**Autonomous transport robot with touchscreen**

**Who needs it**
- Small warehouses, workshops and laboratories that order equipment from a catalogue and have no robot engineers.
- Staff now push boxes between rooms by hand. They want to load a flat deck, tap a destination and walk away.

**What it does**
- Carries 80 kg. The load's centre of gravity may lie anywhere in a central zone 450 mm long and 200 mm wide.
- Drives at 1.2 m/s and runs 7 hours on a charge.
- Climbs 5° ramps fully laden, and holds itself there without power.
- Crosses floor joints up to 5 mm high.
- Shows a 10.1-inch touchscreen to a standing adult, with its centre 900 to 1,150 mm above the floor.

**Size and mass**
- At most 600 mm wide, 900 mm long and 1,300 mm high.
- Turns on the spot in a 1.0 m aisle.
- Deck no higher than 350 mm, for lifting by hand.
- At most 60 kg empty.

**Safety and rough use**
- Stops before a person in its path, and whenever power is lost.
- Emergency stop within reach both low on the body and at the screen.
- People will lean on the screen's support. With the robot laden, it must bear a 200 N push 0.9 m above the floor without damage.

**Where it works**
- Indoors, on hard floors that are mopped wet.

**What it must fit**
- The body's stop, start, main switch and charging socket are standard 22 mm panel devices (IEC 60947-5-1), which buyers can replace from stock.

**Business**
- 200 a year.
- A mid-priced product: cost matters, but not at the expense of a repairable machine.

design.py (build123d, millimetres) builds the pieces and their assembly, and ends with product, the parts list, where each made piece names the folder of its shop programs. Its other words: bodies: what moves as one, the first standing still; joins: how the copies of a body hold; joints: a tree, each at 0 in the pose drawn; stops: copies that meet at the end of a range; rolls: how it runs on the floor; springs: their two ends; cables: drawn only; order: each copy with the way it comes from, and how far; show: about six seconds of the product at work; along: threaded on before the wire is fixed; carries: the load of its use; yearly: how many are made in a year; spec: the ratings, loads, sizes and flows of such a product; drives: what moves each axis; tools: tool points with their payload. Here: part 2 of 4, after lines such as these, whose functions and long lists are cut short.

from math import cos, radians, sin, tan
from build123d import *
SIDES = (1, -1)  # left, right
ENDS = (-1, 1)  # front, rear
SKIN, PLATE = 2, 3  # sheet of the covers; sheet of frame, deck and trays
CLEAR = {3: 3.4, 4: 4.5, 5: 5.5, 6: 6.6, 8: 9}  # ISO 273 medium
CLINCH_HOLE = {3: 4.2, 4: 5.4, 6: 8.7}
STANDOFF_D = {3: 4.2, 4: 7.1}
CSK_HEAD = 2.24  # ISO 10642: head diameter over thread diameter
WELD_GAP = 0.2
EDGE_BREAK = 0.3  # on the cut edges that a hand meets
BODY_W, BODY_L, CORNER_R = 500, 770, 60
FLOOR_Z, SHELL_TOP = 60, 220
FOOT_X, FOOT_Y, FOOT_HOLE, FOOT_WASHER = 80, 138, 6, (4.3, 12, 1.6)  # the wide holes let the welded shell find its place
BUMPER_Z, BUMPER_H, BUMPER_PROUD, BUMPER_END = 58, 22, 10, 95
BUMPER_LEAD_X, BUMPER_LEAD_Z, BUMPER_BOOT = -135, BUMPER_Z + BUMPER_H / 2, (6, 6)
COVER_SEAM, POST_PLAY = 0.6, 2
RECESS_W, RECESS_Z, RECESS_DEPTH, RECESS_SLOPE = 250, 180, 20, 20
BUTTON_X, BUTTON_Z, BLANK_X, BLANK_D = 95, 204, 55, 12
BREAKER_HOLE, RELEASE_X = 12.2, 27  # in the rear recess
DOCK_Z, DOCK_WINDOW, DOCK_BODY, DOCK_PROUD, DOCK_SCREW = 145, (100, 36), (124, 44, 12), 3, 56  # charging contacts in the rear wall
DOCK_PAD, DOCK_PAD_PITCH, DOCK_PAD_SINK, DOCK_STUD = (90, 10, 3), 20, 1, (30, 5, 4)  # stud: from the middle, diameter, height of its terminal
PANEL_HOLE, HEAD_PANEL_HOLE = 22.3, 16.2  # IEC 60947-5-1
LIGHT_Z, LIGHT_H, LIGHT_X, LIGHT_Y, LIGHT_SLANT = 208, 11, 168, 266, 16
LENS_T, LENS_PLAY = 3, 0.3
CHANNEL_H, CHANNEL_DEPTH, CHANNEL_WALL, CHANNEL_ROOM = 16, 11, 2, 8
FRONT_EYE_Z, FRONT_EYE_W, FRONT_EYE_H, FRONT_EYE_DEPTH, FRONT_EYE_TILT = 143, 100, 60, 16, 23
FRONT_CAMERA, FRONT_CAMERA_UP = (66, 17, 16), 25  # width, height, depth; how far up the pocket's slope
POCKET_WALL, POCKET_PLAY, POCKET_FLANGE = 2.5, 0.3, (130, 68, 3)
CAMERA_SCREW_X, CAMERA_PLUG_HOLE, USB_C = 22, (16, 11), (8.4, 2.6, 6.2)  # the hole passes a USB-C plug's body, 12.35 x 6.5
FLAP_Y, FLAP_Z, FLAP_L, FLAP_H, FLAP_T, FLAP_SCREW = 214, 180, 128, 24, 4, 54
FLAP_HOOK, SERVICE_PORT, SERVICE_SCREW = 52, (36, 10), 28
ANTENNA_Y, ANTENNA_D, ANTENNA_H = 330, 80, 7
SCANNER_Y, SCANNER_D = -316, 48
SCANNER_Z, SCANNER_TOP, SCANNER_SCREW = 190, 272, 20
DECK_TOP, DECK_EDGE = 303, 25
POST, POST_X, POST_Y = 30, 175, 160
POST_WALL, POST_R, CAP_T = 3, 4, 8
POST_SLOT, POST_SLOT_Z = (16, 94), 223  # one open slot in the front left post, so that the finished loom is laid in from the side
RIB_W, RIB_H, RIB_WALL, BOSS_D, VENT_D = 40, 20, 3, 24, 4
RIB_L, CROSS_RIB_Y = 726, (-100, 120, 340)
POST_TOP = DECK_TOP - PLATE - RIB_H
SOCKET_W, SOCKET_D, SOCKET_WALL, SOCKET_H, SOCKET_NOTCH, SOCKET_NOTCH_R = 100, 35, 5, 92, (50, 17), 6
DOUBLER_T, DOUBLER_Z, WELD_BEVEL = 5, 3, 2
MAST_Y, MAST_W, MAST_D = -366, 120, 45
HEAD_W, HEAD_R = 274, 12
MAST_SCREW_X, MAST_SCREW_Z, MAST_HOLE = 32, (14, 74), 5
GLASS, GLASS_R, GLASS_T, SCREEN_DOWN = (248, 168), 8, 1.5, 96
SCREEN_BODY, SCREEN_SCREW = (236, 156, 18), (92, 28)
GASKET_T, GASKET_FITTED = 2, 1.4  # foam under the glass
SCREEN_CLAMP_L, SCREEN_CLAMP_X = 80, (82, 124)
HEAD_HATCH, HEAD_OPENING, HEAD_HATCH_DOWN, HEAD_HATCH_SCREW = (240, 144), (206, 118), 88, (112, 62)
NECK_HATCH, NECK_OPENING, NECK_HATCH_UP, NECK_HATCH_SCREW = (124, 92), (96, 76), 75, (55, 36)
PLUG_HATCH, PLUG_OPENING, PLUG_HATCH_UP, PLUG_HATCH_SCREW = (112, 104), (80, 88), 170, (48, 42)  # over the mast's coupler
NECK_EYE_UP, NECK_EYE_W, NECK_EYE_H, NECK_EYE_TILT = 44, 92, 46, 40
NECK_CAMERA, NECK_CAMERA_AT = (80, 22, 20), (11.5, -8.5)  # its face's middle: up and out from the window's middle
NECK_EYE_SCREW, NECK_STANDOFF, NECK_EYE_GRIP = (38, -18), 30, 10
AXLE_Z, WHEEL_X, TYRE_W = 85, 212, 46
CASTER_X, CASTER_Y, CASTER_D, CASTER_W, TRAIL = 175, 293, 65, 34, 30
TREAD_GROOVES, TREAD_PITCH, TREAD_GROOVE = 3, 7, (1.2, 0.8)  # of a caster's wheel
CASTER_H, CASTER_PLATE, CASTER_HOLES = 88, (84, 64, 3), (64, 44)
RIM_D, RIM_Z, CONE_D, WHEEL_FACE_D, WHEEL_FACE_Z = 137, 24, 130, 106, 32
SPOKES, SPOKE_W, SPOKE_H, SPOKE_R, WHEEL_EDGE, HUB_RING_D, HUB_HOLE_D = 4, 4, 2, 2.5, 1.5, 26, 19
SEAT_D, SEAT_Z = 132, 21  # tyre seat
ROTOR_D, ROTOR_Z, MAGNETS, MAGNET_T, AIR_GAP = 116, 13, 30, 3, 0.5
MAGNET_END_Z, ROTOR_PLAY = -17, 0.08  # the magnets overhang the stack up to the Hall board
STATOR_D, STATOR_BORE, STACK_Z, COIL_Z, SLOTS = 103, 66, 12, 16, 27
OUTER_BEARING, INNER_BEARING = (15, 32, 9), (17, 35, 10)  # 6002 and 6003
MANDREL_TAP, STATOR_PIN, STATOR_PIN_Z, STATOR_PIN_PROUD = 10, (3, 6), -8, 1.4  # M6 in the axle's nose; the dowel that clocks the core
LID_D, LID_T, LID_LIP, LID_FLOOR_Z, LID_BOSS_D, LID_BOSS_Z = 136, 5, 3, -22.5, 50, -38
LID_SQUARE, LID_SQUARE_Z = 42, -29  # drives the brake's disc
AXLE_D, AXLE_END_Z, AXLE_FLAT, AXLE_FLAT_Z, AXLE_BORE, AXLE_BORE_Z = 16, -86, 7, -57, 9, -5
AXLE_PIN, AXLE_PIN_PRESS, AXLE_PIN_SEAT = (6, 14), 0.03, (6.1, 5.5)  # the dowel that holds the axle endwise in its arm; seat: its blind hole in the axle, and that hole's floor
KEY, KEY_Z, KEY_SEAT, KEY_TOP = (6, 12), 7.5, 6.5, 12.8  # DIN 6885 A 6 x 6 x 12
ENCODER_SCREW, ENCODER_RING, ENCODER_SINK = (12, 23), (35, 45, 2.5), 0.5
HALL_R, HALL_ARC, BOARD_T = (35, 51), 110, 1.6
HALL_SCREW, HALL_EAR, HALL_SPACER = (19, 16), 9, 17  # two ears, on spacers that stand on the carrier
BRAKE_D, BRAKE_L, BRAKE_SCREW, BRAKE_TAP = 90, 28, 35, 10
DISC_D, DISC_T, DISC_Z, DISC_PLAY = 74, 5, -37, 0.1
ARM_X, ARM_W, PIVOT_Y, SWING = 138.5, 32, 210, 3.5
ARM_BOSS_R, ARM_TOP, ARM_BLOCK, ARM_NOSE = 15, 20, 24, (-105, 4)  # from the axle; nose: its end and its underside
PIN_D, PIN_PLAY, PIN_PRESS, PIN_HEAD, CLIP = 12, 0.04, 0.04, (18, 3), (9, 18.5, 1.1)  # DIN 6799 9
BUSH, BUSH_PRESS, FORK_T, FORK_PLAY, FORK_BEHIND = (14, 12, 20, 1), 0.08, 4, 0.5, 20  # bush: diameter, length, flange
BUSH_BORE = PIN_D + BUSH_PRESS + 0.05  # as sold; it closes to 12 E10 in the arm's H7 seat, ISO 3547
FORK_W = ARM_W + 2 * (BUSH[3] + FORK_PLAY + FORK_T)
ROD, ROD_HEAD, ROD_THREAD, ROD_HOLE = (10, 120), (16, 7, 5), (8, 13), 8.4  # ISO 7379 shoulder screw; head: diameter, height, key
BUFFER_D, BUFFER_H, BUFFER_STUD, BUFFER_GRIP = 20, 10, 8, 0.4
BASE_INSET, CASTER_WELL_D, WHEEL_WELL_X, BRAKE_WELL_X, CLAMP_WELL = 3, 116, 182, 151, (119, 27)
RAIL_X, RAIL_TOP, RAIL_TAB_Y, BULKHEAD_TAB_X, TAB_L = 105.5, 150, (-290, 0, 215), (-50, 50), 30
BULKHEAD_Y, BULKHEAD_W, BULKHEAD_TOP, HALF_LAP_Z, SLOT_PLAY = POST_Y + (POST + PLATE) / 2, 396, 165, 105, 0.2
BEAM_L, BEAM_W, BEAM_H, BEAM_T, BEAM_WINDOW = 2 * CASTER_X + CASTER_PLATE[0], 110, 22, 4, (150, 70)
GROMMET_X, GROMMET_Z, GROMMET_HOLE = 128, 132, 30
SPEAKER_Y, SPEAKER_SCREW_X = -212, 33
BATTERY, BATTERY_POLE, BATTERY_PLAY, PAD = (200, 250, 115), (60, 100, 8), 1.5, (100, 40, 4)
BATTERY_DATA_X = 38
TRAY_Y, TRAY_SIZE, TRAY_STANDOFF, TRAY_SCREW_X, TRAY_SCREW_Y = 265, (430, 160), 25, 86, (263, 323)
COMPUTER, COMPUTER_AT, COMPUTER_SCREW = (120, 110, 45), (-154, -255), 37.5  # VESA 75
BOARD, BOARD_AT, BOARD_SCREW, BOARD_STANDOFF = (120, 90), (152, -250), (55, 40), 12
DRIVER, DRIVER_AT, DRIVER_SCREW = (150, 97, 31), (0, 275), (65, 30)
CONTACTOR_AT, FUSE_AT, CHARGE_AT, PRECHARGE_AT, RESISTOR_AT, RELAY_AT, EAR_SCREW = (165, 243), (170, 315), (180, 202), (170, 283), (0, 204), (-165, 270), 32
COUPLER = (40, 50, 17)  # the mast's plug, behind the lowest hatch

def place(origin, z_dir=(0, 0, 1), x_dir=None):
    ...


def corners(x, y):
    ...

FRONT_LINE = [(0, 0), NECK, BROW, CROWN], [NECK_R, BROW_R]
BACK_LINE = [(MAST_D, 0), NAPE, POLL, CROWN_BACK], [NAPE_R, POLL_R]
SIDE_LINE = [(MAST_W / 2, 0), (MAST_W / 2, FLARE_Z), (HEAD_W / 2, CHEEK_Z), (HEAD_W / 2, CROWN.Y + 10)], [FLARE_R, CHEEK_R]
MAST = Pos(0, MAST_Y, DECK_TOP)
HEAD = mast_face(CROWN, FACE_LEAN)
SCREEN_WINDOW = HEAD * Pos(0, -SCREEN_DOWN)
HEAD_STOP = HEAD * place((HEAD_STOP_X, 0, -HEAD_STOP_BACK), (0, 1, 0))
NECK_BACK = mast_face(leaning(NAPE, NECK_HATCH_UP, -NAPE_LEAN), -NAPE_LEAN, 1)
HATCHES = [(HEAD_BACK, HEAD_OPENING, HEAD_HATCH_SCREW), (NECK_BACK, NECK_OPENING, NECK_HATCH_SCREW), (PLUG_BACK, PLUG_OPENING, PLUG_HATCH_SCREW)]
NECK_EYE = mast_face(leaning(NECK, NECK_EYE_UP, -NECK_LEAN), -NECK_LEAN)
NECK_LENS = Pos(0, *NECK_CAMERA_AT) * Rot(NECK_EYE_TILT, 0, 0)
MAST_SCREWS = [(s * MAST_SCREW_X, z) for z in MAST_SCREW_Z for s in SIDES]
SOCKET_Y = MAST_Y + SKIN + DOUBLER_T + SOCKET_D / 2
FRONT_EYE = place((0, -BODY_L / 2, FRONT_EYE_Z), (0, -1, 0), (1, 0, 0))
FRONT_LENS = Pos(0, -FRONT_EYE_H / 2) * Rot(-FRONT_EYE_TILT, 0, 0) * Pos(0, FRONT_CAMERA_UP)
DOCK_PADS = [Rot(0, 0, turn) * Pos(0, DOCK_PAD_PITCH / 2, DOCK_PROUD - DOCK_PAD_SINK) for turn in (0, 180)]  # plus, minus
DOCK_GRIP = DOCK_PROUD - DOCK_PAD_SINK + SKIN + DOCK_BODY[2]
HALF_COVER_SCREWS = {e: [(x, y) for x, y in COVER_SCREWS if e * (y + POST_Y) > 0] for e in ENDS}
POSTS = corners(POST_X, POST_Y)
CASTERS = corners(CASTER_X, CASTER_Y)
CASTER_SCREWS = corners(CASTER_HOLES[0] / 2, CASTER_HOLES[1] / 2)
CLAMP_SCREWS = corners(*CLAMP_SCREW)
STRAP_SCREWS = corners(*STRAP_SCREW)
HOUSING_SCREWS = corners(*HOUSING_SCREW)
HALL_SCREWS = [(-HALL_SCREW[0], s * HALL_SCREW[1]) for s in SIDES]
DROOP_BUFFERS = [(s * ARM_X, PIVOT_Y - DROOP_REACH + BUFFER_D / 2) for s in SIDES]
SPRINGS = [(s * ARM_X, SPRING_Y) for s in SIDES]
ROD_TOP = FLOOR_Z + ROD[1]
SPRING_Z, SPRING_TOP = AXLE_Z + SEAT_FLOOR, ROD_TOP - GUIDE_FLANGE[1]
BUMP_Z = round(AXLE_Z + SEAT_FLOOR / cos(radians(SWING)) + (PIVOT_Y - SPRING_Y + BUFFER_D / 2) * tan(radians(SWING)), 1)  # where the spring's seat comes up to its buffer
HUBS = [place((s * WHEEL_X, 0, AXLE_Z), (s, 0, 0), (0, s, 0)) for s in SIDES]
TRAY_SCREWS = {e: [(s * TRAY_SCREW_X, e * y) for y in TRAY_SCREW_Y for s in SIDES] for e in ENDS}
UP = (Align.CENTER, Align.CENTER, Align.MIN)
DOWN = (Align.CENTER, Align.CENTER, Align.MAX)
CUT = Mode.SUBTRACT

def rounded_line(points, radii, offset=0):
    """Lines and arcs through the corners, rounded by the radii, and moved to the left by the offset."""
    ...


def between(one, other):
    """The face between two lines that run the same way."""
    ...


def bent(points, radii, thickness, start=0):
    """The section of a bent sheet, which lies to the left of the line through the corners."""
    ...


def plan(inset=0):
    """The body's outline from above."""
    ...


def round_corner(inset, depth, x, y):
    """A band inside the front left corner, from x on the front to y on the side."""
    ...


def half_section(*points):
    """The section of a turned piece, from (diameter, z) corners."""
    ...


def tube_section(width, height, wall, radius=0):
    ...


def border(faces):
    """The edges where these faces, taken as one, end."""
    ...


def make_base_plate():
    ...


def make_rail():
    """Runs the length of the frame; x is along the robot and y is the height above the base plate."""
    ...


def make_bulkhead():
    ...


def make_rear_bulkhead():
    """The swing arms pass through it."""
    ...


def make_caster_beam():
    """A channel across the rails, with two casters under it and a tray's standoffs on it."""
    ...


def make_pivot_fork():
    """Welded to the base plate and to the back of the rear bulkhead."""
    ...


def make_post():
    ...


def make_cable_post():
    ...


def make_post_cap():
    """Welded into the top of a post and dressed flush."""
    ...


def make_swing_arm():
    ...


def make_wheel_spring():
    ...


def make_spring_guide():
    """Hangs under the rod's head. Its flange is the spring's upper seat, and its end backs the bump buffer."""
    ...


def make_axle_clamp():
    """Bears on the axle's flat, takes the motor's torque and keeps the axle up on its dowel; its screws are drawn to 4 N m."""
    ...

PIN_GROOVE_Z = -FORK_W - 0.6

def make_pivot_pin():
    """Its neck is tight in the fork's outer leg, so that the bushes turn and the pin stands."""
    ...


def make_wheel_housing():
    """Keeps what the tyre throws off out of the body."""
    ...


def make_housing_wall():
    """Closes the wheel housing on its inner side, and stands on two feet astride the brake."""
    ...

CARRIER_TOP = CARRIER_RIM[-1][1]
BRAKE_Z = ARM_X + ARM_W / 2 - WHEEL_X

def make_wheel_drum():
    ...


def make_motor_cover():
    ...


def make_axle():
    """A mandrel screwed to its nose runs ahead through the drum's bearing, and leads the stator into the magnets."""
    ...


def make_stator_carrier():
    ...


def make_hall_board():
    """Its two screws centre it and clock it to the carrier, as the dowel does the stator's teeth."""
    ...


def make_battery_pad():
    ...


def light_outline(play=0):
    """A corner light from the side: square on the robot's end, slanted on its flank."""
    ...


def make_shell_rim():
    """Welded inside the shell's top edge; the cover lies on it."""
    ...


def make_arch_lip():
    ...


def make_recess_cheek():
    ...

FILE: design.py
def body_cover(end):
    """Parted through the front posts, so that each half lifts off past the mast's cables."""
    with BuildPart() as cover:
        with BuildSketch():
            add(plan())
            with Locations(*((0, e * BODY_L / 2) for e in ENDS)):
                RectangleRounded(RECESS_W, 2 * RECESS_DEPTH, 1, mode=CUT)
            with Locations(*POSTS):
                RectangleRounded(POST + 2 * POST_PLAY, POST + 2 * POST_PLAY, POST_R, mode=CUT)
            with Locations((0, SCANNER_Y)):
                Circle(SCANNER_D / 2 + POST_PLAY, mode=CUT)
            with Locations((0, ANTENNA_Y)):
                Circle(HEAD_PANEL_HOLE / 2, mode=CUT)
            with Locations((0, end * (BODY_L + COVER_SEAM) / 2 - POST_Y)):
                Rectangle(2 * BODY_W, BODY_L, mode=Mode.INTERSECT)
        extrude(amount=SKIN)
        with Locations(*((x, y, SKIN) for x, y in HALF_COVER_SCREWS[end])):
            CounterSinkHole(CLEAR[3] / 2, 3 * CSK_HEAD / 2, counter_sink_angle=90)
    return cover.part


def make_front_cover():
    return body_cover(-1)


def make_rear_cover():
    return body_cover(1)


def make_lens():
    """For the front left and rear right corners."""
    with BuildPart() as lens:
        extrude(round_corner(0, LENS_T, LIGHT_X + LENS_PLAY, LIGHT_Y), SHELL_TOP)
        extrude(Plane.YZ * light_outline(LENS_PLAY), BODY_W, mode=Mode.INTERSECT)
    return lens.part


def make_mirrored_lens():
    with BuildPart() as lens:
        add(make_lens())
        mirror(about=Plane.YZ, mode=Mode.REPLACE)
    return lens.part


def make_light_channel():
    """Holds the LED strip behind a lens; turned over, it fits the other corners."""
    with BuildPart() as channel:
        extrude(round_corner(SKIN, CHANNEL_DEPTH - SKIN, LIGHT_X - 8, LIGHT_Y - 4), CHANNEL_H / 2, both=True)
        extrude(round_corner(0, LENS_T, LIGHT_X - 0.5, LIGHT_Y - 0.5), LIGHT_H / 2 + LENS_PLAY, both=True, mode=CUT)
        extrude(round_corner(0, CHANNEL_DEPTH - CHANNEL_WALL, LIGHT_X + 2, LIGHT_Y + 2), CHANNEL_ROOM / 2, both=True, mode=CUT)
        with Locations(Plane.YZ.offset(LIGHT_X - 2) * Pos(CHANNEL_DEPTH - CHANNEL_WALL - 2 - BODY_L / 2, 0)):
            Cylinder(2, 14, mode=CUT)
    return channel.part


def camera_socket(camera):
    """The room for a camera, its two screws and its angled plug, behind the camera's face."""
    width, height, depth = camera
    with BuildPart() as room:
        with BuildSketch(Plane.XY.offset(1)):
            RectangleRounded(width + 2 * POCKET_PLAY, height + 2 * POCKET_PLAY, 5 + POCKET_PLAY)
        extrude(amount=-depth - 1)
        with BuildSketch():
            RectangleRounded(*CAMERA_PLUG_HOLE, 2)
        extrude(amount=-depth - 10)
        with Locations(*((s * CAMERA_SCREW_X, 0) for s in SIDES)):
            Cylinder(CLEAR[3] / 2, depth + 10, align=DOWN)
    return room.part


def make_front_pocket():
    w, h, wall = FRONT_EYE_W, FRONT_EYE_H, POCKET_WALL
    apex = FRONT_EYE_DEPTH / tan(radians(FRONT_EYE_TILT)) - h / 2
    rim = wall - POCKET_PLAY
    with BuildPart() as pocket:
        with BuildSketch(Plane.YZ):
            Polygon((-h / 2 - rim, 0), (-h / 2 - rim, -SKIN), (apex, -FRONT_EYE_DEPTH - 3), (h / 2 + rim, -SKIN), (h / 2 + rim, 0), align=None)
        extrude(amount=w / 2 + rim, both=True)
        with BuildSketch(Plane.XY.offset(-SKIN)):  # flange
            RectangleRounded(*POCKET_FLANGE[:2], 4)
        extrude(amount=-POCKET_FLANGE[2])
        with Locations(FRONT_LENS):
            Box(FRONT_CAMERA[0] + 2 * wall, FRONT_CAMERA[1] + 2 * wall, FRONT_CAMERA[2] + 3, align=DOWN)
            add(camera_socket(FRONT_CAMERA), mode=CUT)
        with BuildSketch(Plane.YZ):
            Polygon((-h / 2, 0), (apex, -FRONT_EYE_DEPTH), (h / 2, 0), align=None)
        extrude(amount=w / 2, both=True, mode=CUT)
    return pocket.part


def make_side_plate():
    """Hooks into the shell at the back and takes one screw at the front."""
    with BuildPart() as flap:
        with BuildSketch():
            RectangleRounded(FLAP_L, FLAP_H, 4)
        extrude(amount=FLAP_T)
        fillet(flap.edges().group_by(Axis.Z)[-1], 1.5)
        Box(2 * SERVICE_SCREW + 20, FLAP_H - 8, 2, align=UP, mode=CUT)
        with BuildSketch(Plane.XZ):  # hook
            with Locations((0.3 - FLAP_HOOK, 0)):
                Polygon((0, 0), (0, -SKIN - 0.5), (-3, -SKIN - 0.5), (-4, -SKIN - 1), (-4, -SKIN - 3), (3, -SKIN - 3), (3, 0), align=None)
        extrude(amount=6, both=True)
        with Locations((FLAP_SCREW, 0, FLAP_T)):
            CounterSinkHole(CLEAR[3] / 2, 3 * CSK_HEAD / 2, counter_sink_angle=90)
    return flap.part


# ---------------------------------------------------------------- deck: one weldment

def make_deck_plate():
    with BuildPart() as deck:
        with BuildSketch():
            add(plan(SKIN + WELD_GAP / 2))
            with Locations(*POSTS):
                Circle((BOSS_D + WELD_GAP) / 2, mode=CUT)
            with Locations((0, SOCKET_Y)):
                Rectangle(SOCKET_W + WELD_GAP, SOCKET_D + WELD_GAP, mode=CUT)
        extrude(amount=PLATE)
    return deck.part


def make_deck_skirt(dressed=True):
    """Its free edges are dressed by hand, with the weld to the plate."""
    with BuildPart() as skirt:
        with BuildSketch():
            add(plan())
            add(plan(SKIN), mode=CUT)
        extrude(amount=DECK_EDGE)
        if dressed:
            foot, top = skirt.faces().filter_by(Plane.XY).sort_by(Axis.Z)
            chamfer(foot.edges() + top.outer_wire().edges(), EDGE_BREAK)
        with Locations((0, BODY_L / 2, 0)):  # seam
            Box(WELD_GAP, 4 * SKIN, DECK_EDGE, align=UP, mode=CUT)
    return skirt.part


CROSS_RIB_L = 2 * POST_X - RIB_W
MAST_RIB_L = (CROSS_RIB_L - SOCKET_W) / 2


def deck_tube(length):
    with BuildPart() as rib:
        extrude(Plane.YZ * tube_section(RIB_W, RIB_H, RIB_WALL), length / 2, both=True)
    return rib.part


def make_long_rib():
    with BuildPart() as rib:
        add(deck_tube(RIB_L))
        with Locations(*((e * POST_Y, 0) for e in ENDS)):
            Hole((BOSS_D + WELD_GAP) / 2)
    return rib.part


def make_cross_rib():
    with BuildPart() as rib:
        add(deck_tube(CROSS_RIB_L))
        Cylinder(VENT_D / 2, RIB_H, align=DOWN, mode=CUT)
    return rib.part


def make_mast_rib():
    with BuildPart() as rib:
        add(deck_tube(MAST_RIB_L))
        Cylinder(VENT_D / 2, RIB_H, align=DOWN, mode=CUT)
    return rib.part


def make_deck_boss():
    """Takes a countersunk M8 screw and keeps it from crushing the rib."""
    high, head = RIB_H + PLATE, 8 * CSK_HEAD
    with BuildPart() as boss:
        revolve(half_section((CLEAR[8], 0), (BOSS_D - 2 * WELD_BEVEL, 0), (BOSS_D, WELD_BEVEL), (BOSS_D, high), (head, high), (CLEAR[8], high - (head - CLEAR[8]) / 2)))
    return boss.part


def make_mast_socket():
    with BuildPart() as socket:
        extrude(tube_section(SOCKET_W, SOCKET_D, SOCKET_WALL), DECK_TOP - POST_TOP + SOCKET_H)
        with BuildSketch(Plane.XZ):  # the mast's cables leave here
            RectangleRounded(SOCKET_NOTCH[0], 2 * SOCKET_NOTCH[1], SOCKET_NOTCH_R)
        extrude(amount=-SOCKET_D, mode=CUT)
        with BuildSketch(Plane.XZ):  # M4
            with Locations(*((x, DECK_TOP - POST_TOP + z) for x, z in MAST_SCREWS)):
                Circle(2)
        extrude(amount=SOCKET_D, mode=CUT)
    return socket.part


# ---------------------------------------------------------------- mast: four sheets and a doubler, welded and ground

def mast_form(inset=0):
    """The mast as seen from the front, with the head's top square to the screen."""
    side = rounded_line(*SIDE_LINE, inset)
    with BuildPart() as form:
        extrude(Plane.XZ * between(side, [e.mirror(Plane.YZ) for e in side]), 200, both=True)
        with BuildSketch(Plane(HEAD)) as above:
            with Locations((0, -inset - HEAD_R)):
                Rectangle(2 * HEAD_W, 200, align=(Align.CENTER, Align.MIN))
            with Locations((0, -inset)):
                RectangleRounded(HEAD_W - 2 * inset, 100, HEAD_R - inset, align=(Align.CENTER, Align.MAX), mode=CUT)
        extrude(amount=400, both=True, mode=CUT)
    return form.part


def mast_corners(sheet, way):
    """The outer edges of the front (way -1) or back (way 1) along the corner welds; they are dressed by hand, with these."""
    return [e for e in border([f for f in sheet.faces() if way * f.normal_at().Y > 0.8]) if e.center().Z > SKIN]


def make_mast_front(dressed=True):
    with BuildPart() as front:
        extrude(Plane.YZ * bent(*FRONT_LINE, -SKIN), HEAD_W, both=True)
        add(mast_form(), mode=Mode.INTERSECT)
        if dressed:
            chamfer(mast_corners(front, -1), EDGE_BREAK)
        with BuildSketch(Plane(SCREEN_WINDOW)):
            RectangleRounded(SCREEN_BODY[0] + 1, SCREEN_BODY[1] + 1, 3)
        extrude(amount=-SKIN, mode=CUT)
        with BuildSketch(Plane(NECK_EYE)):
            RectangleRounded(NECK_EYE_W, NECK_EYE_H, 1)
        extrude(amount=-SKIN, mode=CUT)
        if dressed:
            chamfer(front.edges(Select.LAST).group_by(Axis(NECK_EYE.position, Plane(NECK_EYE).z_dir))[-1], EDGE_BREAK)
        with BuildSketch(Plane.XZ):
            with Locations(*MAST_SCREWS):
                Circle(MAST_HOLE / 2)
        extrude(amount=-SKIN, mode=CUT)
    return front.part


def make_mast_doubler():
    """Inside the front sheet; carries the pull of the four screws out to the flanks."""
    with BuildPart() as doubler:
        with BuildSketch():
            with Locations((0, DOUBLER_Z)):
                Rectangle(MAST_W - 2 * SKIN - WELD_GAP, SOCKET_H - DOUBLER_Z, align=(Align.CENTER, Align.MIN))
            with Locations(*MAST_SCREWS):
                Circle(MAST_HOLE / 2, mode=CUT)
        extrude(amount=DOUBLER_T)
    return doubler.part


def make_mast_back(dressed=True):
    with BuildPart() as back:
        extrude(Plane.YZ * bent(*BACK_LINE, SKIN), HEAD_W, both=True)
        add(mast_form(), mode=Mode.INTERSECT)
        if dressed:
            chamfer(mast_corners(back, 1), EDGE_BREAK)
        for hatch, opening, screw in HATCHES:
            with BuildSketch(Plane(hatch)):
                RectangleRounded(*opening, 2)
                with Locations(*corners(*screw)):
                    Circle(CLINCH_HOLE[3] / 2)
            extrude(amount=-SKIN, mode=CUT)
    return back.part


def mast_side():
    """One flank of the mast and half of the head's top, between the front and back sheets."""
    with BuildPart() as side:
        extrude(Plane.YZ * between(rounded_line(*FRONT_LINE, -SKIN), rounded_line(*BACK_LINE, SKIN)), HEAD_W)
        add(mast_form(), mode=Mode.INTERSECT)
        add(mast_form(SKIN), mode=CUT)
    return side.part


def make_mast_left():
    with BuildPart() as side:
        add(mast_side())
        with Locations(HEAD_STOP):
            Cylinder(HEAD_PANEL_HOLE / 2, 4 * SKIN, mode=CUT)
    return side.part


def make_mast_right():
    with BuildPart() as side:
        add(mast_side())
        mirror(about=Plane.YZ, mode=Mode.REPLACE)
    return side.part


def make_head_hatch():
    with BuildPart() as hatch:
        with BuildSketch():
            RectangleRounded(*HEAD_HATCH, 6)
            with Locations(*corners(*HEAD_HATCH_SCREW)):
                Circle(CLEAR[3] / 2, mode=CUT)
            with GridLocations(10, 80, 12, 2):
                SlotOverall(20, 3, rotation=90, mode=CUT)
        extrude(amount=SKIN)
    return hatch.part


def make_neck_hatch():
    """Carries the upper camera's pocket on two standoffs."""
    with BuildPart() as hatch:
        with BuildSketch():
            RectangleRounded(*NECK_HATCH, 6)
            with Locations(*corners(*NECK_HATCH_SCREW)):
                Circle(CLEAR[3] / 2, mode=CUT)
            with Locations(*((s * NECK_EYE_SCREW[0], NECK_EYE_SCREW[1]) for s in SIDES)):
                Circle(STANDOFF_D[3] / 2, mode=CUT)
        extrude(amount=SKIN)
    return hatch.part


def make_plug_hatch():
    with BuildPart() as hatch:
        with BuildSketch():
            RectangleRounded(*PLUG_HATCH, 6)
            with Locations(*corners(*PLUG_HATCH_SCREW)):
                Circle(CLEAR[3] / 2, mode=CUT)
        extrude(amount=SKIN)
    return hatch.part


def make_screen_gasket():
    with BuildPart() as gasket:
        with BuildSketch():
            RectangleRounded(GLASS[0] - 1, GLASS[1] - 1, GLASS_R)
            RectangleRounded(SCREEN_BODY[0] + 1, SCREEN_BODY[1] + 1, 3, mode=CUT)
        extrude(amount=GASKET_T)
    return gasket.part


def make_screen_clamp():
    """Screwed to the screen's back; its edge bears inside the mast's front and draws the glass into the gasket."""
    start, edge = SCREEN_CLAMP_X
    with BuildPart() as clamp:
        extrude(Plane.XZ * bent([(start, -SKIN), (edge, -SKIN), (edge, SCREEN_BODY[2] - GASKET_FITTED - SKIN)], [2 * SKIN], SKIN), SCREEN_CLAMP_L / 2, both=True)
        with Locations(*((SCREEN_SCREW[0], e * SCREEN_SCREW[1]) for e in ENDS)):
            Hole(CLEAR[4] / 2)
    return clamp.part


NECK_BOSSES = [NECK_BACK * place((s * NECK_EYE_SCREW[0], NECK_EYE_SCREW[1], SKIN - NECK_STANDOFF), (0, 0, -1)) for s in SIDES]


def make_neck_pocket():
    w, h = NECK_EYE_W - 2 * POCKET_PLAY, NECK_EYE_H - 2 * POCKET_PLAY
    top, foot = ((NECK_LENS * Pos(0, s * (NECK_CAMERA[1] / 2 + 1))).position for s in SIDES)
    with BuildPart() as pocket:
        with BuildSketch():
            RectangleRounded(w, h, 1)
        extrude(amount=-SKIN - 1)
        with BuildSketch(Plane.YZ):
            Polygon((-h / 2, -SKIN - 1), (foot.Y, foot.Z - 4), (h / 2, -SKIN - 4), (h / 2, -SKIN - 1), align=None)
        extrude(amount=w / 2, both=True)
        with Locations(NECK_LENS):
            Box(NECK_CAMERA[0] + 2 * POCKET_WALL, NECK_CAMERA[1] + 2 * POCKET_WALL, NECK_CAMERA[2] + 3, align=DOWN)
        Box(w, 2 * h, 5, align=UP, mode=CUT)
        with Locations((0, h / 2, -SKIN - POCKET_PLAY)):  # passes behind the window's upper edge
            Box(w, 10, 10, align=(Align.CENTER, Align.MIN, Align.MIN), mode=CUT)
        with Locations(*(NECK_EYE.inverse() * boss for boss in NECK_BOSSES)):
            Cylinder(5, NECK_EYE_GRIP + 2, align=UP)
            Cylinder(2, 30, align=UP, mode=CUT)  # wide, so that the pocket is set in its window
            with Locations((0, 0, NECK_EYE_GRIP)):
                Cylinder(3.5, 20, align=UP, mode=CUT)
        with BuildSketch(Plane.YZ):
            Polygon((1.5 - h / 2, 1), (1.5 - h / 2, 0), (foot.Y, foot.Z), (top.Y, top.Z), (top.Y, 1), align=None)
        extrude(amount=w / 2 - 2, both=True, mode=CUT)
        with Locations(NECK_LENS):
            add(camera_socket(NECK_CAMERA), mode=CUT)
    return pocket.part


# ---------------------------------------------------------------- standard parts

KEY_SIZE = {3: 2, 4: 2.5, 6: 4, 8: 5}
CAP_HEAD = {5: (8.5, 4), 6: (10, 5)}  # ISO 4762: head and key
BUTTON_HEAD = {3: (5.7, 1.65), 4: (7.6, 2.2), 6: (10.5, 3.3)}  # ISO 7380
CLINCH_BODY = {3: (6.3, 1.5), 4: (7.9, 2), 6: (11, 4)}


def hexagon(across_flats):
    with BuildSketch() as outline:
        RegularPolygon(across_flats / 2, 6, major_radius=False)
    return outline.sketch


def screw(d, length, head, key):
    """head: (diameter, z) corners from the shank up to the top."""
    top = head[-1][1]
    with BuildPart() as part:
        revolve(half_section((0, -length), (0.8 * d, -length), (d, 0.1 * d - length), *head, (0, top)))
        extrude(Plane.XY.offset(top) * hexagon(key), -0.35 * d, mode=CUT)
    return part.part


def button_screw(d, length):
    head, high = BUTTON_HEAD[d]
    return screw(d, length, [(d, 0), (head, 0), (head, 0.15 * high), (0.85 * head, 0.55 * high), (0.8 * d + 0.3, high)], KEY_SIZE[d])


def countersunk_screw(d, length):
    return screw(d, length, [(d, (1 - CSK_HEAD) * d / 2), (CSK_HEAD * d, 0)], KEY_SIZE[d])


def cap_screw(d, length):
    head, key = CAP_HEAD[d]
    return screw(d, length, [(d, 0), (head, 0), (head, 0.9 * d), (0.9 * head, d)], key)


def turned(*points):
    with BuildPart() as part:
        revolve(half_section(*points))
    return part.part


def ring(bore, outside, high):
    return turned((bore, 0), (outside, 0), (outside, high), (bore, high))


def clinch_nut(d):
    body, high = CLINCH_BODY[d]
    return turned((d, -0.9), (CLINCH_HOLE[d], -0.9), (CLINCH_HOLE[d], 0), (body, 0), (body, high), (d, high))

def nut(d, across_flats, high):
    with BuildPart() as part:
        extrude(hexagon(across_flats), high)
        Hole(d / 2)
    return part.part


def dowel(d, length):
    return turned((0, 0), (0.8 * d, 0), (d, 0.1 * d), (d, length - 0.1 * d), (0.8 * d, length), (0, length))


def make_droop_buffer():
    return turned((0, -BUFFER_STUD), (6, -BUFFER_STUD), (6, 0), (BUFFER_D, 0), (BUFFER_D, BUFFER_H), (0, BUFFER_H))


def make_spring_rod():
    """Its shoulder stands on the base plate, and so sets the spring's length."""
    (d, length), (head, high, key), (size, tail) = ROD, ROD_HEAD, ROD_THREAD
    with BuildPart() as rod:
        revolve(half_section((0, -tail), (size - 1.6, -tail), (size, 0.8 - tail), (size, 0), (d, 0), (d, length), (head, length), (head, length + high - 1), (head - 2, length + high), (0, length + high)))
        extrude(Plane.XY.offset(length + high) * hexagon(key), -4, mode=CUT)
    return rod.part


def make_lock_nut():
    """ISO 7040 M8."""
    with BuildPart() as part:
        extrude(hexagon(13), 6.8)
        revolve(half_section((0, 6.8), (12.2, 6.8), (10.4, 9.2), (0, 9.2)))
        Hole(4)
    return part.part


def make_hall_spacer():
    with BuildPart() as spacer:
        extrude(hexagon(5.5), HALL_SPACER)
        Cylinder(1.5, 6, align=DOWN)
        with Locations((0, 0, HALL_SPACER)):
            Hole(1.5, 7)
    return spacer.part


def make_e_clip():
    groove, outside, thick = CLIP
    with BuildPart() as clip:
        with BuildSketch():
            Circle(outside / 2)
            Circle(groove / 2, mode=CUT)
            Rectangle(outside, 0.85 * groove, align=(Align.MIN, Align.CENTER), mode=CUT)
        extrude(amount=thick)
    return clip.part


def make_key():
    with BuildPart() as key:
        with BuildSketch(Plane.XZ):
            SlotOverall(KEY[1], KEY[0], rotation=90)
        extrude(amount=KEY[0])
    return key.part


# ---------------------------------------------------------------- bought units

def make_tyre():
    r, w = AXLE_Z, TYRE_W / 2
    with BuildPart() as tyre:
        with BuildSketch(Plane.XZ) as section:
            Polygon((SEAT_D / 2, -SEAT_Z), (RIM_D / 2 + 0.5, -SEAT_Z), (RIM_D / 2 + 2.5, -w), (r, -w), (r, w), (RIM_D / 2 + 2.5, w), (RIM_D / 2 + 0.5, SEAT_Z), (SEAT_D / 2, SEAT_Z), align=None)
            fillet(section.vertices().group_by(Axis.X)[-1], 11)
        revolve()
    return tyre.part


def make_magnet_ring():
    inside = STATOR_D / 2 + AIR_GAP
    with BuildPart() as rotor:
        with BuildSketch(Plane.XY.offset(MAGNET_END_Z)):
            Circle((ROTOR_D - ROTOR_PLAY) / 2)
            Circle(inside, mode=CUT)
            with PolarLocations(inside, MAGNETS):
                Rectangle(2 * MAGNET_T, 1.2, mode=CUT)
        extrude(amount=ROTOR_Z - MAGNET_END_Z)
    return rotor.part


YOKE_R, SHOE_R, TOOTH_W, COIL_W, LEAD_BLOCK_R = 37, 49, 4.4, 8.2, 22


def make_stator_core():
    with BuildPart() as core:
        with BuildSketch():
            Circle(STATOR_D / 2)
            Circle(SHOE_R, mode=CUT)
            with PolarLocations(SHOE_R, SLOTS, 180 / SLOTS):
                Rectangle(8, 2, mode=CUT)
            with PolarLocations((YOKE_R + SHOE_R) / 2, SLOTS):
                Rectangle(SHOE_R - YOKE_R + 2, TOOTH_W)
            Circle(YOKE_R)
            Circle(STATOR_BORE / 2, mode=CUT)
            with Locations((STATOR_BORE / 2, 0)):  # the laminations' notch, under the first tooth
                Rectangle(2 * STATOR_PIN_PROUD + 0.4, STATOR_PIN[0] + 0.04, mode=CUT)
        extrude(amount=STACK_Z, both=True)
    return core.part


def make_stator_winding():
    with BuildSketch(Plane.YZ.offset(YOKE_R + 0.5)) as turn:
        SlotOverall(2 * COIL_Z, COIL_W, rotation=90)
        Rectangle(TOOTH_W, 2 * STACK_Z, mode=CUT)
    coil = extrude(turn.sketch, SHOE_R - YOKE_R - 1)
    with BuildPart() as winding:
        with PolarLocations(0, SLOTS):
            add(coil)
        revolve(half_section((STATOR_BORE + 2, 0.5 - COIL_Z), (2 * YOKE_R + 3, 0.5 - COIL_Z), (2 * YOKE_R + 3, -STACK_Z - 0.5), (STATOR_BORE + 2, -STACK_Z - 0.5)))
        with BuildSketch(Plane.XZ):  # sleeved joints of the three phase leads
            Polygon((LEAD_BLOCK_R, 0.5 - COIL_Z), (YOKE_R - 1, 0.5 - COIL_Z), (YOKE_R - 1, -STACK_Z - 0.5), (LEAD_BLOCK_R + 5, -STACK_Z - 0.5), (LEAD_BLOCK_R + 5, -3), (LEAD_BLOCK_R, -3), align=None)
        extrude(amount=6, both=True)
    return winding.part


def make_encoder_head():
    with BuildPart() as head:
        with BuildSketch():
            with Locations((0, ENCODER_SCREW[1] - 0.5)):
                RectangleRounded(2 * ENCODER_SCREW[0] + 7, 11, 3)
            with Locations(*((s * ENCODER_SCREW[0], ENCODER_SCREW[1]) for s in SIDES)):
                Circle(CLEAR[3] / 2, mode=CUT)
        extrude(amount=2)
    return head.part


def make_brake_body():
    """Coil, springs, armature and end plate. It centres on the axle and is screwed to the swing arm."""
    front, bore, hub, low, high = BRAKE_Z + BRAKE_L, AXLE_D + 0.05, LID_BOSS_D + 6, DISC_Z - DISC_PLAY, DISC_Z + DISC_T + DISC_PLAY
    with BuildPart() as brake:
        revolve(half_section((bore, BRAKE_Z), (BRAKE_D - 2, BRAKE_Z), (BRAKE_D, BRAKE_Z + 1), (BRAKE_D, front), (hub, front), (hub, high), (DISC_D + 2, high), (DISC_D + 2, low),
                             (hub, low), (hub, LID_BOSS_Z - 1.5), (bore + 1, LID_BOSS_Z - 1.5), (bore, LID_BOSS_Z - 2)))
        with Locations(*((e * BRAKE_SCREW, 0, BRAKE_Z) for e in ENDS)):  # M5
            Cylinder(2.5, BRAKE_TAP, align=UP, mode=CUT)
    return brake.part


def make_brake_disc():
    """Floats on the square of the motor's cover."""
    with BuildPart() as disc:
        with BuildSketch(Plane.XY.offset(DISC_Z)):
            Circle(DISC_D / 2)
            RectangleRounded(LID_SQUARE + DISC_PLAY, LID_SQUARE + DISC_PLAY, 6, mode=CUT)
        extrude(amount=DISC_T)
    return disc.part


CASTER_AXLE = (0, -TRAIL, CASTER_D / 2)
CROWN_Z, FORK_SHEET = 73, 2.5  # of a caster


def make_caster_plate():
    length, width, thick = CASTER_PLATE
    with BuildPart() as plate:
        with BuildSketch(Plane.XY.offset(CASTER_H)):
            RectangleRounded(length, width, 6)
            with Locations(*CASTER_SCREWS):
                Circle(CLEAR[6] / 2, mode=CUT)
        extrude(amount=-thick)
        revolve(half_section((0, CROWN_Z + 6), (54, CROWN_Z + 6), (56, CASTER_H - thick), (0, CASTER_H - thick)))
        Hole(6.1)
    return plate.part


def make_caster_fork():
    inside = CASTER_W / 2 + 0.5
    with BuildPart() as fork:
        revolve(half_section((0, CROWN_Z - 3), (50, CROWN_Z - 3), (54, CROWN_Z), (54, CROWN_Z + 5.9), (12, CROWN_Z + 5.9), (12, CASTER_H - 1), (0, CASTER_H - 1)))
        with BuildSketch(Plane.YZ.offset(inside), Plane.YZ.offset(-inside - FORK_SHEET)) as leg:
            Polygon((16, CROWN_Z), (-17, CROWN_Z), (-TRAIL - 6, 54), (-TRAIL - 13, CASTER_D / 2 - 11), (-TRAIL + 8, CASTER_D / 2 - 11), align=None)
            fillet(leg.vertices().group_by(Axis.Y)[0], 8)
            with Locations(CASTER_AXLE[1:]):
                Circle(4, mode=CUT)
        extrude(amount=FORK_SHEET)
    return fork.part


def make_caster_bolt():
    outside = CASTER_W / 2 + 0.5 + FORK_SHEET
    with BuildPart() as bolt:
        Cylinder(4, 2 * outside, rotation=(0, 90, 0))
        for s in SIDES:
            extrude(Plane.YZ.offset(s * outside) * hexagon(12), s * 4.5)
    return bolt.part


def make_caster_wheel():
    with BuildPart() as wheel:
        Cylinder(CASTER_D / 2, CASTER_W, rotation=(0, 90, 0))
        fillet(wheel.edges().filter_by(GeomType.CIRCLE), 5)
        with BuildSketch(Plane.YZ.offset(CASTER_W / 2 - 3), Plane.YZ.offset(-CASTER_W / 2)):
            Circle(CASTER_D / 2 - 10)
            Circle(11, mode=CUT)
        extrude(amount=3, mode=CUT)
        Cylinder(4.05, CASTER_W, rotation=(0, 90, 0), mode=CUT)
        with BuildSketch():
            with Locations((0, CASTER_D / 2)):
                with GridLocations(TREAD_PITCH, 0, TREAD_GROOVES, 1):
                    Rectangle(TREAD_GROOVE[0], 2 * TREAD_GROOVE[1])
        revolve(axis=Axis.X, mode=CUT)
    return wheel.part


def make_bumper():
    x, y = BODY_W / 2, BODY_L / 2
    with BuildPart() as bumper:
        with BuildLine() as path:
            add(rounded_line([(-x, -BUMPER_END), (-x, -y), (x, -y), (x, -BUMPER_END)], [CORNER_R] * 2))
        with BuildSketch(Plane.XZ.offset(BUMPER_END)) as section:
            with Locations((-x, 0)):
                Rectangle(BUMPER_PROUD, BUMPER_H, align=(Align.MAX, Align.MIN))
            fillet(section.vertices().group_by(Axis.X)[0], BUMPER_PROUD - 2)
        sweep(path=path.wire())
        with Locations(place((BUMPER_LEAD_X, -y - 1, BUMPER_H / 2), (0, 1, 0))):  # the lead's boot
            Cylinder(BUMPER_BOOT[0] / 2, BUMPER_BOOT[1] + 1, align=UP)
    return bumper.part


def make_led_strip():
    with BuildPart() as strip:
        extrude(round_corner(CHANNEL_DEPTH - CHANNEL_WALL - 3, 3, LIGHT_X + 3, LIGHT_Y + 3), CHANNEL_ROOM / 2 - 0.5, both=True)
    return strip.part


def depth_camera(size, lens_pitch):
    width, height, depth = size
    with BuildPart() as camera:
        with BuildSketch():
            RectangleRounded(width, height, 5)
        extrude(amount=-depth)
        with GridLocations(lens_pitch, 0, 3, 1):
            Hole(3.5, 1)
        with Locations(*((s * CAMERA_SCREW_X, 0, -depth) for s in SIDES)):
            Cylinder(1.5, 5, align=UP, mode=CUT)
        with BuildSketch(Plane.XY.offset(-depth)):  # USB type C
            SlotOverall(*USB_C[:2])
        extrude(amount=USB_C[2], mode=CUT)
    return camera.part


def make_screen():
    with BuildPart() as screen:
        with BuildSketch():
            RectangleRounded(*GLASS, GLASS_R)
        extrude(amount=GLASS_T)
        with BuildSketch():
            RectangleRounded(*SCREEN_BODY[:2], 3)
        extrude(amount=-SCREEN_BODY[2])
        with Locations(*((x, y, -SCREEN_BODY[2]) for x, y in corners(*SCREEN_SCREW))):
            Cylinder(2, 8, align=UP, mode=CUT)
    return screen.part


SCANNER_BASE = (50, 50, SHELL_TOP - SCANNER_Z - 2)


def make_scanner():
    with BuildPart() as scanner:
        with BuildSketch():
            RectangleRounded(*SCANNER_BASE[:2], 4)
        extrude(amount=SCANNER_BASE[2])
        Cylinder(SCANNER_D / 2, SCANNER_TOP - SCANNER_Z, align=UP)
        fillet(scanner.edges().group_by(Axis.Z)[-1], 3)
        with Locations(*((s * SCANNER_SCREW, s * SCANNER_SCREW) for s in SIDES)):
            Cylinder(1.5, 8, align=UP, mode=CUT)
    return scanner.part


DEVICE_DEPTH, SMALL_DEVICE_DEPTH = 38, 30  # behind the panel's face


def panel_device(*front, d=22, depth=DEVICE_DEPTH):
    """A button, switch or socket: its threaded body behind the panel, and the given outline before it."""
    return turned((0, -depth), (d - 2, -depth), (d - 2, -14), (d, -13), (d, 0), *front)


def make_main_switch():
    with BuildPart() as switch:
        add(panel_device((29, 0), (29, 3), (24, 4), (0, 4)))
        Box(6, 24, 12, align=UP)
    return switch.part


def make_brake_release():
    with BuildPart() as switch:
        add(panel_device((19, 0), (19, 3), (17, 4), (0, 4), d=16, depth=SMALL_DEVICE_DEPTH))
        with Locations((0, 0, 4)):
            Box(2, 7, 10, align=DOWN, mode=CUT)
    return switch.part


def make_breaker():
    with BuildPart() as breaker:
        revolve(half_section((0, -SKIN), (12, -SKIN), (12, 7), (7, 7), (7, 11), (0, 11)))
        with Locations((0, 0, -SKIN)):
            Box(15, 22, SMALL_DEVICE_DEPTH - SKIN, align=DOWN)
    return breaker.part


def make_dock_block():
    with BuildPart() as block:
        with BuildSketch(Plane.XY.offset(-SKIN)):
            RectangleRounded(*DOCK_BODY[:2], 4)
        extrude(amount=-DOCK_BODY[2])
        with BuildSketch(Plane.XY.offset(-SKIN)):
            RectangleRounded(DOCK_WINDOW[0] - 1, DOCK_WINDOW[1] - 1, 4)
        extrude(amount=SKIN + DOCK_PROUD)
        with Locations(*((s * DOCK_SCREW, 0, -SKIN) for s in SIDES)):
            Cylinder(1.5, 8, align=DOWN, mode=CUT)
        with Locations(*DOCK_PADS):
            add(make_dock_pad(), mode=CUT)
    return block.part


def make_dock_pad():
    """Its stud passes through the block and ends in the lead's terminal."""
    x, d, high = DOCK_STUD
    with BuildPart() as pad:
        with BuildSketch():
            SlotOverall(*DOCK_PAD[:2])
        extrude(amount=DOCK_PAD[2])
        with Locations((-x, 0, -DOCK_GRIP)):
            Cylinder(d / 2, DOCK_GRIP, align=UP)
            Cylinder(d, high, align=DOWN)
    return pad.part


def make_service_socket():
    with BuildPart() as socket:
        Box(2 * SERVICE_SCREW + 10, 14, 18, align=DOWN)
        Box(SERVICE_PORT[0] - 1, SERVICE_PORT[1] - 1, SKIN, align=UP)
        with Locations(*((s * 9, 0, SKIN) for s in SIDES)):
            Box(12.5, 5.2, 10, align=DOWN, mode=CUT)  # USB type A
        with Locations(*((s * SERVICE_SCREW, 0) for s in SIDES)):
            Hole(1.5, 8)
    return socket.part


def make_battery():
    x, y, high = BATTERY_POLE
    with BuildPart() as battery:
        with BuildSketch():
            RectangleRounded(*BATTERY[:2], 6)
        extrude(amount=BATTERY[2])
        with Locations(*((s * x, y, BATTERY[2]) for s in SIDES)):
            Cylinder(9, high, align=UP)
        with Locations((BATTERY_DATA_X, y, BATTERY[2])):
            Cylinder(5, high, align=UP)
    return battery.part


COMPUTER_PORTS = {"board": (40, 12), "speaker": (20, 12), "front camera": (-20, 12), "service": (40, 30), "screen": (20, 30),
                  "neck camera": (0, 30), "scanner": (-20, 30), "antenna": (-40, 30)}  # y and z on its inner face
PORT_DEPTH, TERMINAL_H = 4, 8
DRIVER_TERMINALS = {"left motor": (55, -36), "right motor": (-55, -36), "plus": (15, -14), "minus": (-15, -14), "left sensors": (55, 30), "right sensors": (-55, 30), "can": (0, 30), "safety": (-55, -3),
                    "status": (-22, 8), "resistor": (0, -38)}
CONTACTOR, FUSE_HOLDER, CHARGE_RELAY, PRECHARGE, RESISTOR = (46, 40, 48), (50, 26, 22), (46, 26, 24), (50, 16, 14), (50, 20, 16)
STUD_X, RELAY, DIN_RAIL = 13, (45, 84, 64), (80, 35, 7.5)


def make_computer():
    length, width, high = COMPUTER
    with BuildPart() as computer:
        Box(length, width, high, align=UP)
        with Locations((0, 0, high)):
            with GridLocations(0, 9, 1, 11):
                Box(length, 5, 7, align=DOWN, mode=CUT)
        with Locations(*((length / 2, y, z) for y, z in COMPUTER_PORTS.values())):
            Box(2 * PORT_DEPTH, 13, 8, mode=CUT)
        with Locations(*corners(COMPUTER_SCREW, COMPUTER_SCREW)):
            Cylinder(2, 7, align=UP, mode=CUT)
    return computer.part


def make_motor_driver():
    with BuildPart() as driver:
        Box(*DRIVER, align=UP)
        with Locations(*((x, y, DRIVER[2]) for x, y in DRIVER_TERMINALS.values())):
            Box(24, 11, TERMINAL_H, align=UP)
        with Locations(*corners(*DRIVER_SCREW)):
            Cylinder(2, 7, align=UP, mode=CUT)
    return driver.part


def unit_with_ears(size, ear=EAR_SCREW, hole=CLEAR[4]):
    with BuildPart() as unit:
        with BuildSketch():
            SlotOverall(2 * ear + 12, 12)
            with Locations(*((s * ear, 0) for s in SIDES)):
                Circle(hole / 2, mode=CUT)
        extrude(amount=3)
        with BuildSketch():
            RectangleRounded(*size[:2], 5)
        extrude(amount=size[2])
    return unit.part


def power_unit(size):
    with BuildPart() as unit:
        add(unit_with_ears(size))
        with Locations(*((s * STUD_X, 0, size[2]) for s in SIDES)):
            Cylinder(6, TERMINAL_H, align=UP)
    return unit.part


def make_mast_coupler():
    """Plug and socket, mated."""
    with BuildPart() as coupler:
        Box(*COUPLER, align=DOWN)
        fillet(coupler.edges().filter_by(Axis.Y), 2)
    return coupler.part


def make_slot_grommet():
    (wide, long), lip = POST_SLOT, 1.5
    with BuildPart() as grommet:
        with BuildSketch():
            SlotOverall(long, wide)
        extrude(amount=-POST_WALL)
        with BuildSketch(Plane.XY, Plane.XY.offset(-POST_WALL - lip)):
            SlotOverall(long + 4, wide + 4)
        extrude(amount=lip)
        with BuildSketch():
            SlotOverall(long - 2 * lip, wide - 2 * lip)
        extrude(amount=2 * POST_WALL, both=True, mode=CUT)
    return grommet.part


SPEAKER = (54, 46, 20)


def make_speaker():
    with BuildPart() as speaker:
        add(unit_with_ears(SPEAKER, SPEAKER_SCREW_X, CLEAR[3]))
        Cone(20, 8, 7, align=UP, mode=CUT)
    return speaker.part


def make_din_rail():
    """TS 35 x 7.5, IEC 60715."""
    length, width, high = DIN_RAIL
    with BuildPart() as rail:
        extrude(Plane.YZ * bent([(-width / 2, high - 1), (-13.5, high - 1), (-13.5, 0), (13.5, 0), (13.5, high - 1), (width / 2, high - 1)], [0.5, 1.5, 1.5, 0.5], 1), length / 2, both=True)
        with Locations(*((s * EAR_SCREW, 0) for s in SIDES)):
            Hole(CLEAR[4] / 2)
    return rail.part


def make_safety_relay():
    with BuildPart() as relay:
        with Locations((0, 0, 4)):
            Box(*RELAY[:2], RELAY[2] - 4, align=UP)
        with Locations((0, 0, DIN_RAIL[2])):
            Box(RELAY[0], DIN_RAIL[1], 1, align=DOWN, mode=CUT)
            Box(RELAY[0], DIN_RAIL[1] - 1.2, 5, align=DOWN, mode=CUT)
    return relay.part


def make_grommet():
    t = PLATE / 2
    return turned((GROMMET_HOLE - 6, -t - 2), (GROMMET_HOLE + 5, -t - 2), (GROMMET_HOLE + 5, -t), (GROMMET_HOLE, -t), (GROMMET_HOLE, t), (GROMMET_HOLE + 5, t), (GROMMET_HOLE + 5, t + 2), (GROMMET_HOLE - 6, t + 2))


# ---------------------------------------------------------------- assembly

FLIP = Rot(180, 0, 0)
HALF_TURNS = [Rot(0, 0, 0), Rot(0, 0, 180)]
ARMS = [Pos(s * ARM_X, 0, AXLE_Z) for s in SIDES]
HOUSINGS = [place((s * WHEEL_WELL_X, 0, AXLE_Z), (s, 0, 0), (0, s, 0)) for s in SIDES]
PINS = [place((s * (ARM_X + FORK_W / 2), PIVOT_Y, AXLE_Z), (s, 0, 0), (0, s, 0)) for s in SIDES]
RECESSES = [turn * place((0, RECESS_DEPTH - BODY_L / 2, BUTTON_Z), (0, -1, 0), (1, 0, 0)) for turn in HALF_TURNS]
BUTTONS = [at * Pos(s * BUTTON_X, 0) for at in RECESSES for s in SIDES]
STOP_AT, START_AT, SOCKET_AT, SWITCH_AT = BUTTONS
BREAKERS = CHARGE_BREAKER, CONTROL_BREAKER = [RECESSES[1] * Pos(s * BLANK_X, 0) for s in SIDES]
RELEASE_AT = RECESSES[1] * Pos(RELEASE_X, 0)
LIGHTS = [Pos(0, 0, LIGHT_Z) * turn for turn in (Rot(0, 0, 0), Rot(0, 180, 0), Rot(180, 0, 0), Rot(0, 0, 180))]
HATCH_SCREWS = [MAST * hatch * Pos(x, y) for hatch, _, pattern in HATCHES for x, y in corners(*pattern)]
COUPLER_AT = MAST * place((0, SKIN, PLUG_HATCH_UP), (0, -1, 0), (1, 0, 0))
CAMERAS = [(FRONT_EYE * FRONT_LENS, FRONT_CAMERA[2]), (MAST * NECK_EYE * NECK_LENS, NECK_CAMERA[2])]
RIB_Z = POST_TOP + RIB_H / 2
BATTERY_TOP = FLOOR_Z + BATTERY[2]

if __name__ == "__main__":
    rail, fork, post, post_cap = make_rail(), make_pivot_fork(), make_post(), make_post_cap()
    caster_plate, caster_fork, caster_bolt, caster_wheel = make_caster_plate(), make_caster_fork(), make_caster_bolt(), make_caster_wheel()
    beam, arm, axle_clamp, axle_pin, pin, clip = make_caster_beam(), make_swing_arm(), make_axle_clamp(), dowel(*AXLE_PIN), make_pivot_pin(), make_e_clip()
    spring, guide, rod, lock_nut = make_wheel_spring(), make_spring_guide(), make_spring_rod(), make_lock_nut()
    bush = turned((BUSH_BORE, -BUSH[1]), (BUSH[0] + BUSH_PRESS, -BUSH[1]), (BUSH[0] + BUSH_PRESS, 0), (BUSH[2], 0), (BUSH[2], BUSH[3]), (BUSH_BORE, BUSH[3]))
    droop_buffer, bump_buffer, housing, housing_wall = make_droop_buffer(), ring(ROD[0] - BUFFER_GRIP, BUFFER_D, BUFFER_H), make_wheel_housing(), make_housing_wall()
    brake_body, brake_disc, hall_spacer, stator_pin = make_brake_body(), make_brake_disc(), make_hall_spacer(), dowel(*STATOR_PIN)
    drum, lid, axle, carrier, key, hall_board = make_wheel_drum(), make_motor_cover(), make_axle(), make_stator_carrier(), make_key(), make_hall_board()
    tyre, magnet_ring, core, winding, encoder_head = make_tyre(), make_magnet_ring(), make_stator_core(), make_stator_winding(), make_encoder_head()
    encoder_ring, hub_plug = ring(*ENCODER_RING), turned((0, 0), (HUB_HOLE_D + 0.4, 0), (HUB_HOLE_D + 0.4, 2.5), (0, 2.5))
    drum_race, drum_cone = ring(21, *OUTER_BEARING[1:]), ring(OUTER_BEARING[0], 20.4, OUTER_BEARING[2])
    lid_race, lid_cone = ring(23.4, *INNER_BEARING[1:]), ring(INNER_BEARING[0], 22.8, INNER_BEARING[2])
    rim, lip, cheek, bumper = make_shell_rim(), make_arch_lip(), make_recess_cheek(), make_bumper()
    lens, mirrored_lens, channel, led_strip = make_lens(), make_mirrored_lens(), make_light_channel(), make_led_strip()
    long_rib, cross_rib, mast_rib, boss = make_long_rib(), make_cross_rib(), make_mast_rib(), make_deck_boss()
    pad, grommet, screen_clamp = make_battery_pad(), make_grommet(), make_screen_clamp()
    breaker, dock_pad, foot_washer = make_breaker(), make_dock_pad(), ring(*FOOT_WASHER)
    blank = turned((0, 0), (BLANK_D - 2.4, 0), (BLANK_D - 2.4, -6), (BLANK_D - 1, -6), (BLANK_D + 0.6, -SKIN - 0.4), (BLANK_D, -SKIN), (BLANK_D, 0), (BLANK_D + 3, 0), (BLANK_D + 2, 0.8), (0, 0.8))
    panel_nut, small_nut, breaker_nut = nut(22, 25, 3), nut(16, 19, 3), nut(12, 14, 3)
    clinch3, clinch4, clinch6 = clinch_nut(3), clinch_nut(4), clinch_nut(6)
    tray_standoff, board_standoff, neck_standoff = ring(4, STANDOFF_D[4], TRAY_STANDOFF), ring(3, STANDOFF_D[3], BOARD_STANDOFF), ring(3, STANDOFF_D[3], NECK_STANDOFF)
    m3x6, m3x8, m3x16, m4x8, m4x10, m6x12 = button_screw(3, 6), button_screw(3, 8), button_screw(3, 16), button_screw(4, 8), button_screw(4, 10), button_screw(6, 12)
    sunk_m3x6, sunk_m3x8, sunk_m4x16, sunk_m8x35, cap_m6x35 = countersunk_screw(3, 6), countersunk_screw(3, 8), countersunk_screw(4, 16), countersunk_screw(8, 35), cap_screw(6, 35)
    m4x6, cap_m5x40 = button_screw(4, 6), cap_screw(5, 40)

    assembly = Compound(children=[
        Pos(0, 0, FLOOR_Z - PLATE) * make_base_plate(),  # Base plate-1
        *[place((s * RAIL_X, 0, FLOOR_Z), (1, 0, 0), (0, 1, 0)) * rail for s in SIDES],  # Rail
        Pos(0, -BULKHEAD_Y, FLOOR_Z) * Rot(90, 0, 0) * make_bulkhead(),  # Bulkhead-1
        Pos(0, BULKHEAD_Y, FLOOR_Z) * Rot(90, 0, 0) * make_rear_bulkhead(),  # Rear bulkhead-1
        *[Pos(0, e * CASTER_Y, CASTER_H) * beam for e in ENDS],  # Caster beam
        *[Pos(s * ARM_X, PIVOT_Y, FLOOR_Z) * fork for s in SIDES],  # Pivot fork
        Pos(*POSTS[0], FLOOR_Z) * make_cable_post(),  # Cable post-1
        *[Pos(x, y, FLOOR_Z) * post for x, y in POSTS[1:]],  # Post
        *[Pos(x, y, POST_TOP - CAP_T) * post_cap for x, y in POSTS],  # Post cap
        *[Pos(x + u, y + v, CASTER_H + BEAM_T) * clinch6 for x, y in CASTERS for u, v in CASTER_SCREWS],  # Caster nut
        *[Pos(x, y, CASTER_H) * tray_standoff for e in ENDS for x, y in TRAY_SCREWS[e]],  # Tray standoff
        *[Pos(s * GROMMET_X, e * BULKHEAD_Y, GROMMET_Z) * Rot(90, 0, 0) * grommet for e in ENDS for s in SIDES],  # Grommet
        place((POST_X - POST / 2, -POST_Y, POST_SLOT_Z), (-1, 0, 0), (0, 0, 1)) * make_slot_grommet(),  # Post grommet-1
        *[Pos(x, y, FLOOR_Z - PLATE) * FLIP * clinch4 for x, y in STRAP_SCREWS],  # Strap nut

        *[Pos(x, y) * caster_plate for x, y in CASTERS],  # Caster plate
        *[Pos(x, y) * caster_fork for x, y in CASTERS],  # Caster fork
        *[Pos(x, y) * Pos(CASTER_AXLE) * caster_bolt for x, y in CASTERS],  # Caster bolt
        *[Pos(x, y) * Pos(CASTER_AXLE) * caster_wheel for x, y in CASTERS],  # Caster wheel
        *[Pos(x + u, y + v, CASTER_H - CASTER_PLATE[2]) * FLIP * m6x12 for x, y in CASTERS for u, v in CASTER_SCREWS],  # Caster screw

        *[at * arm for at in ARMS],  # Swing arm
        *[at * place((s * ARM_W / 2, PIVOT_Y, 0), (s, 0, 0)) * bush for at in ARMS for s in SIDES],  # Pivot bush
        *[at * Pos(0, 0, ARM_TOP - AXLE_PIN[1]) * axle_pin for at in ARMS],  # Axle pin
        *[at * Pos(0, 0, -AXLE_FLAT - CAP_T) * axle_clamp for at in ARMS],  # Axle clamp
        *[at * Pos(x, y, ARM_TOP) * cap_m6x35 for at in ARMS for x, y in CLAMP_SCREWS],  # Clamp screw
        *[at * pin for at in PINS],  # Pivot pin
        *[at * Pos(0, 0, PIN_GROOVE_Z - CLIP[2] - 0.05) * Rot(0, 0, -90) * clip for at in PINS],  # Pin clip
        *[Pos(x, y, SPRING_Z) * spring for x, y in SPRINGS],  # Wheel spring
        *[Pos(x, y, FLOOR_Z) * rod for x, y in SPRINGS],  # Spring rod
        *[Pos(x, y, ROD_TOP) * guide for x, y in SPRINGS],  # Spring guide
        *[Pos(x, y, FLOOR_Z - PLATE) * FLIP * lock_nut for x, y in SPRINGS],  # Rod nut
        *[Pos(x, y, FLOOR_Z) * droop_buffer for x, y in DROOP_BUFFERS],  # Droop buffer
        *[Pos(x, y, BUMP_Z) * bump_buffer for x, y in SPRINGS],  # Bump buffer
        *[at * housing for at in HOUSINGS],  # Wheel housing
        *[at * housing_wall for at in HOUSINGS],  # Housing wall
        *[Pos(x, y, FLOOR_Z + SKIN) * m4x6 for x, y in HOUSING_SCREWS],  # Housing screw

        *[hub * axle for hub in HUBS],  # Axle
        *[hub * Pos(0, -KEY_SEAT, KEY_Z) * key for hub in HUBS],  # Key
        *[hub * carrier for hub in HUBS],  # Stator carrier
        *[hub * core for hub in HUBS],  # Stator core
        *[hub * winding for hub in HUBS],  # Stator winding
        *[hub * place((STATOR_BORE / 2 + STATOR_PIN_PROUD, 0, STATOR_PIN_Z), (-1, 0, 0)) * stator_pin for hub in HUBS],  # Stator pin
        *[hub * Pos(x, y) * FLIP * hall_spacer for hub in HUBS for x, y in HALL_SCREWS],  # Hall spacer
        *[hub * Pos(0, 0, -HALL_SPACER) * Rot(0, 180, 0) * hall_board for hub in HUBS],  # Hall board
        *[hub * Pos(x, y, -HALL_SPACER - BOARD_T) * FLIP * m3x6 for hub in HUBS for x, y in HALL_SCREWS],  # Hall screw
        *[hub * Pos(0, 0, CARRIER_TOP) * encoder_head for hub in HUBS],  # Encoder head
        *[hub * Pos(s * ENCODER_SCREW[0], ENCODER_SCREW[1], CARRIER_TOP + 2) * m3x8 for hub in HUBS for s in SIDES],  # Encoder screw
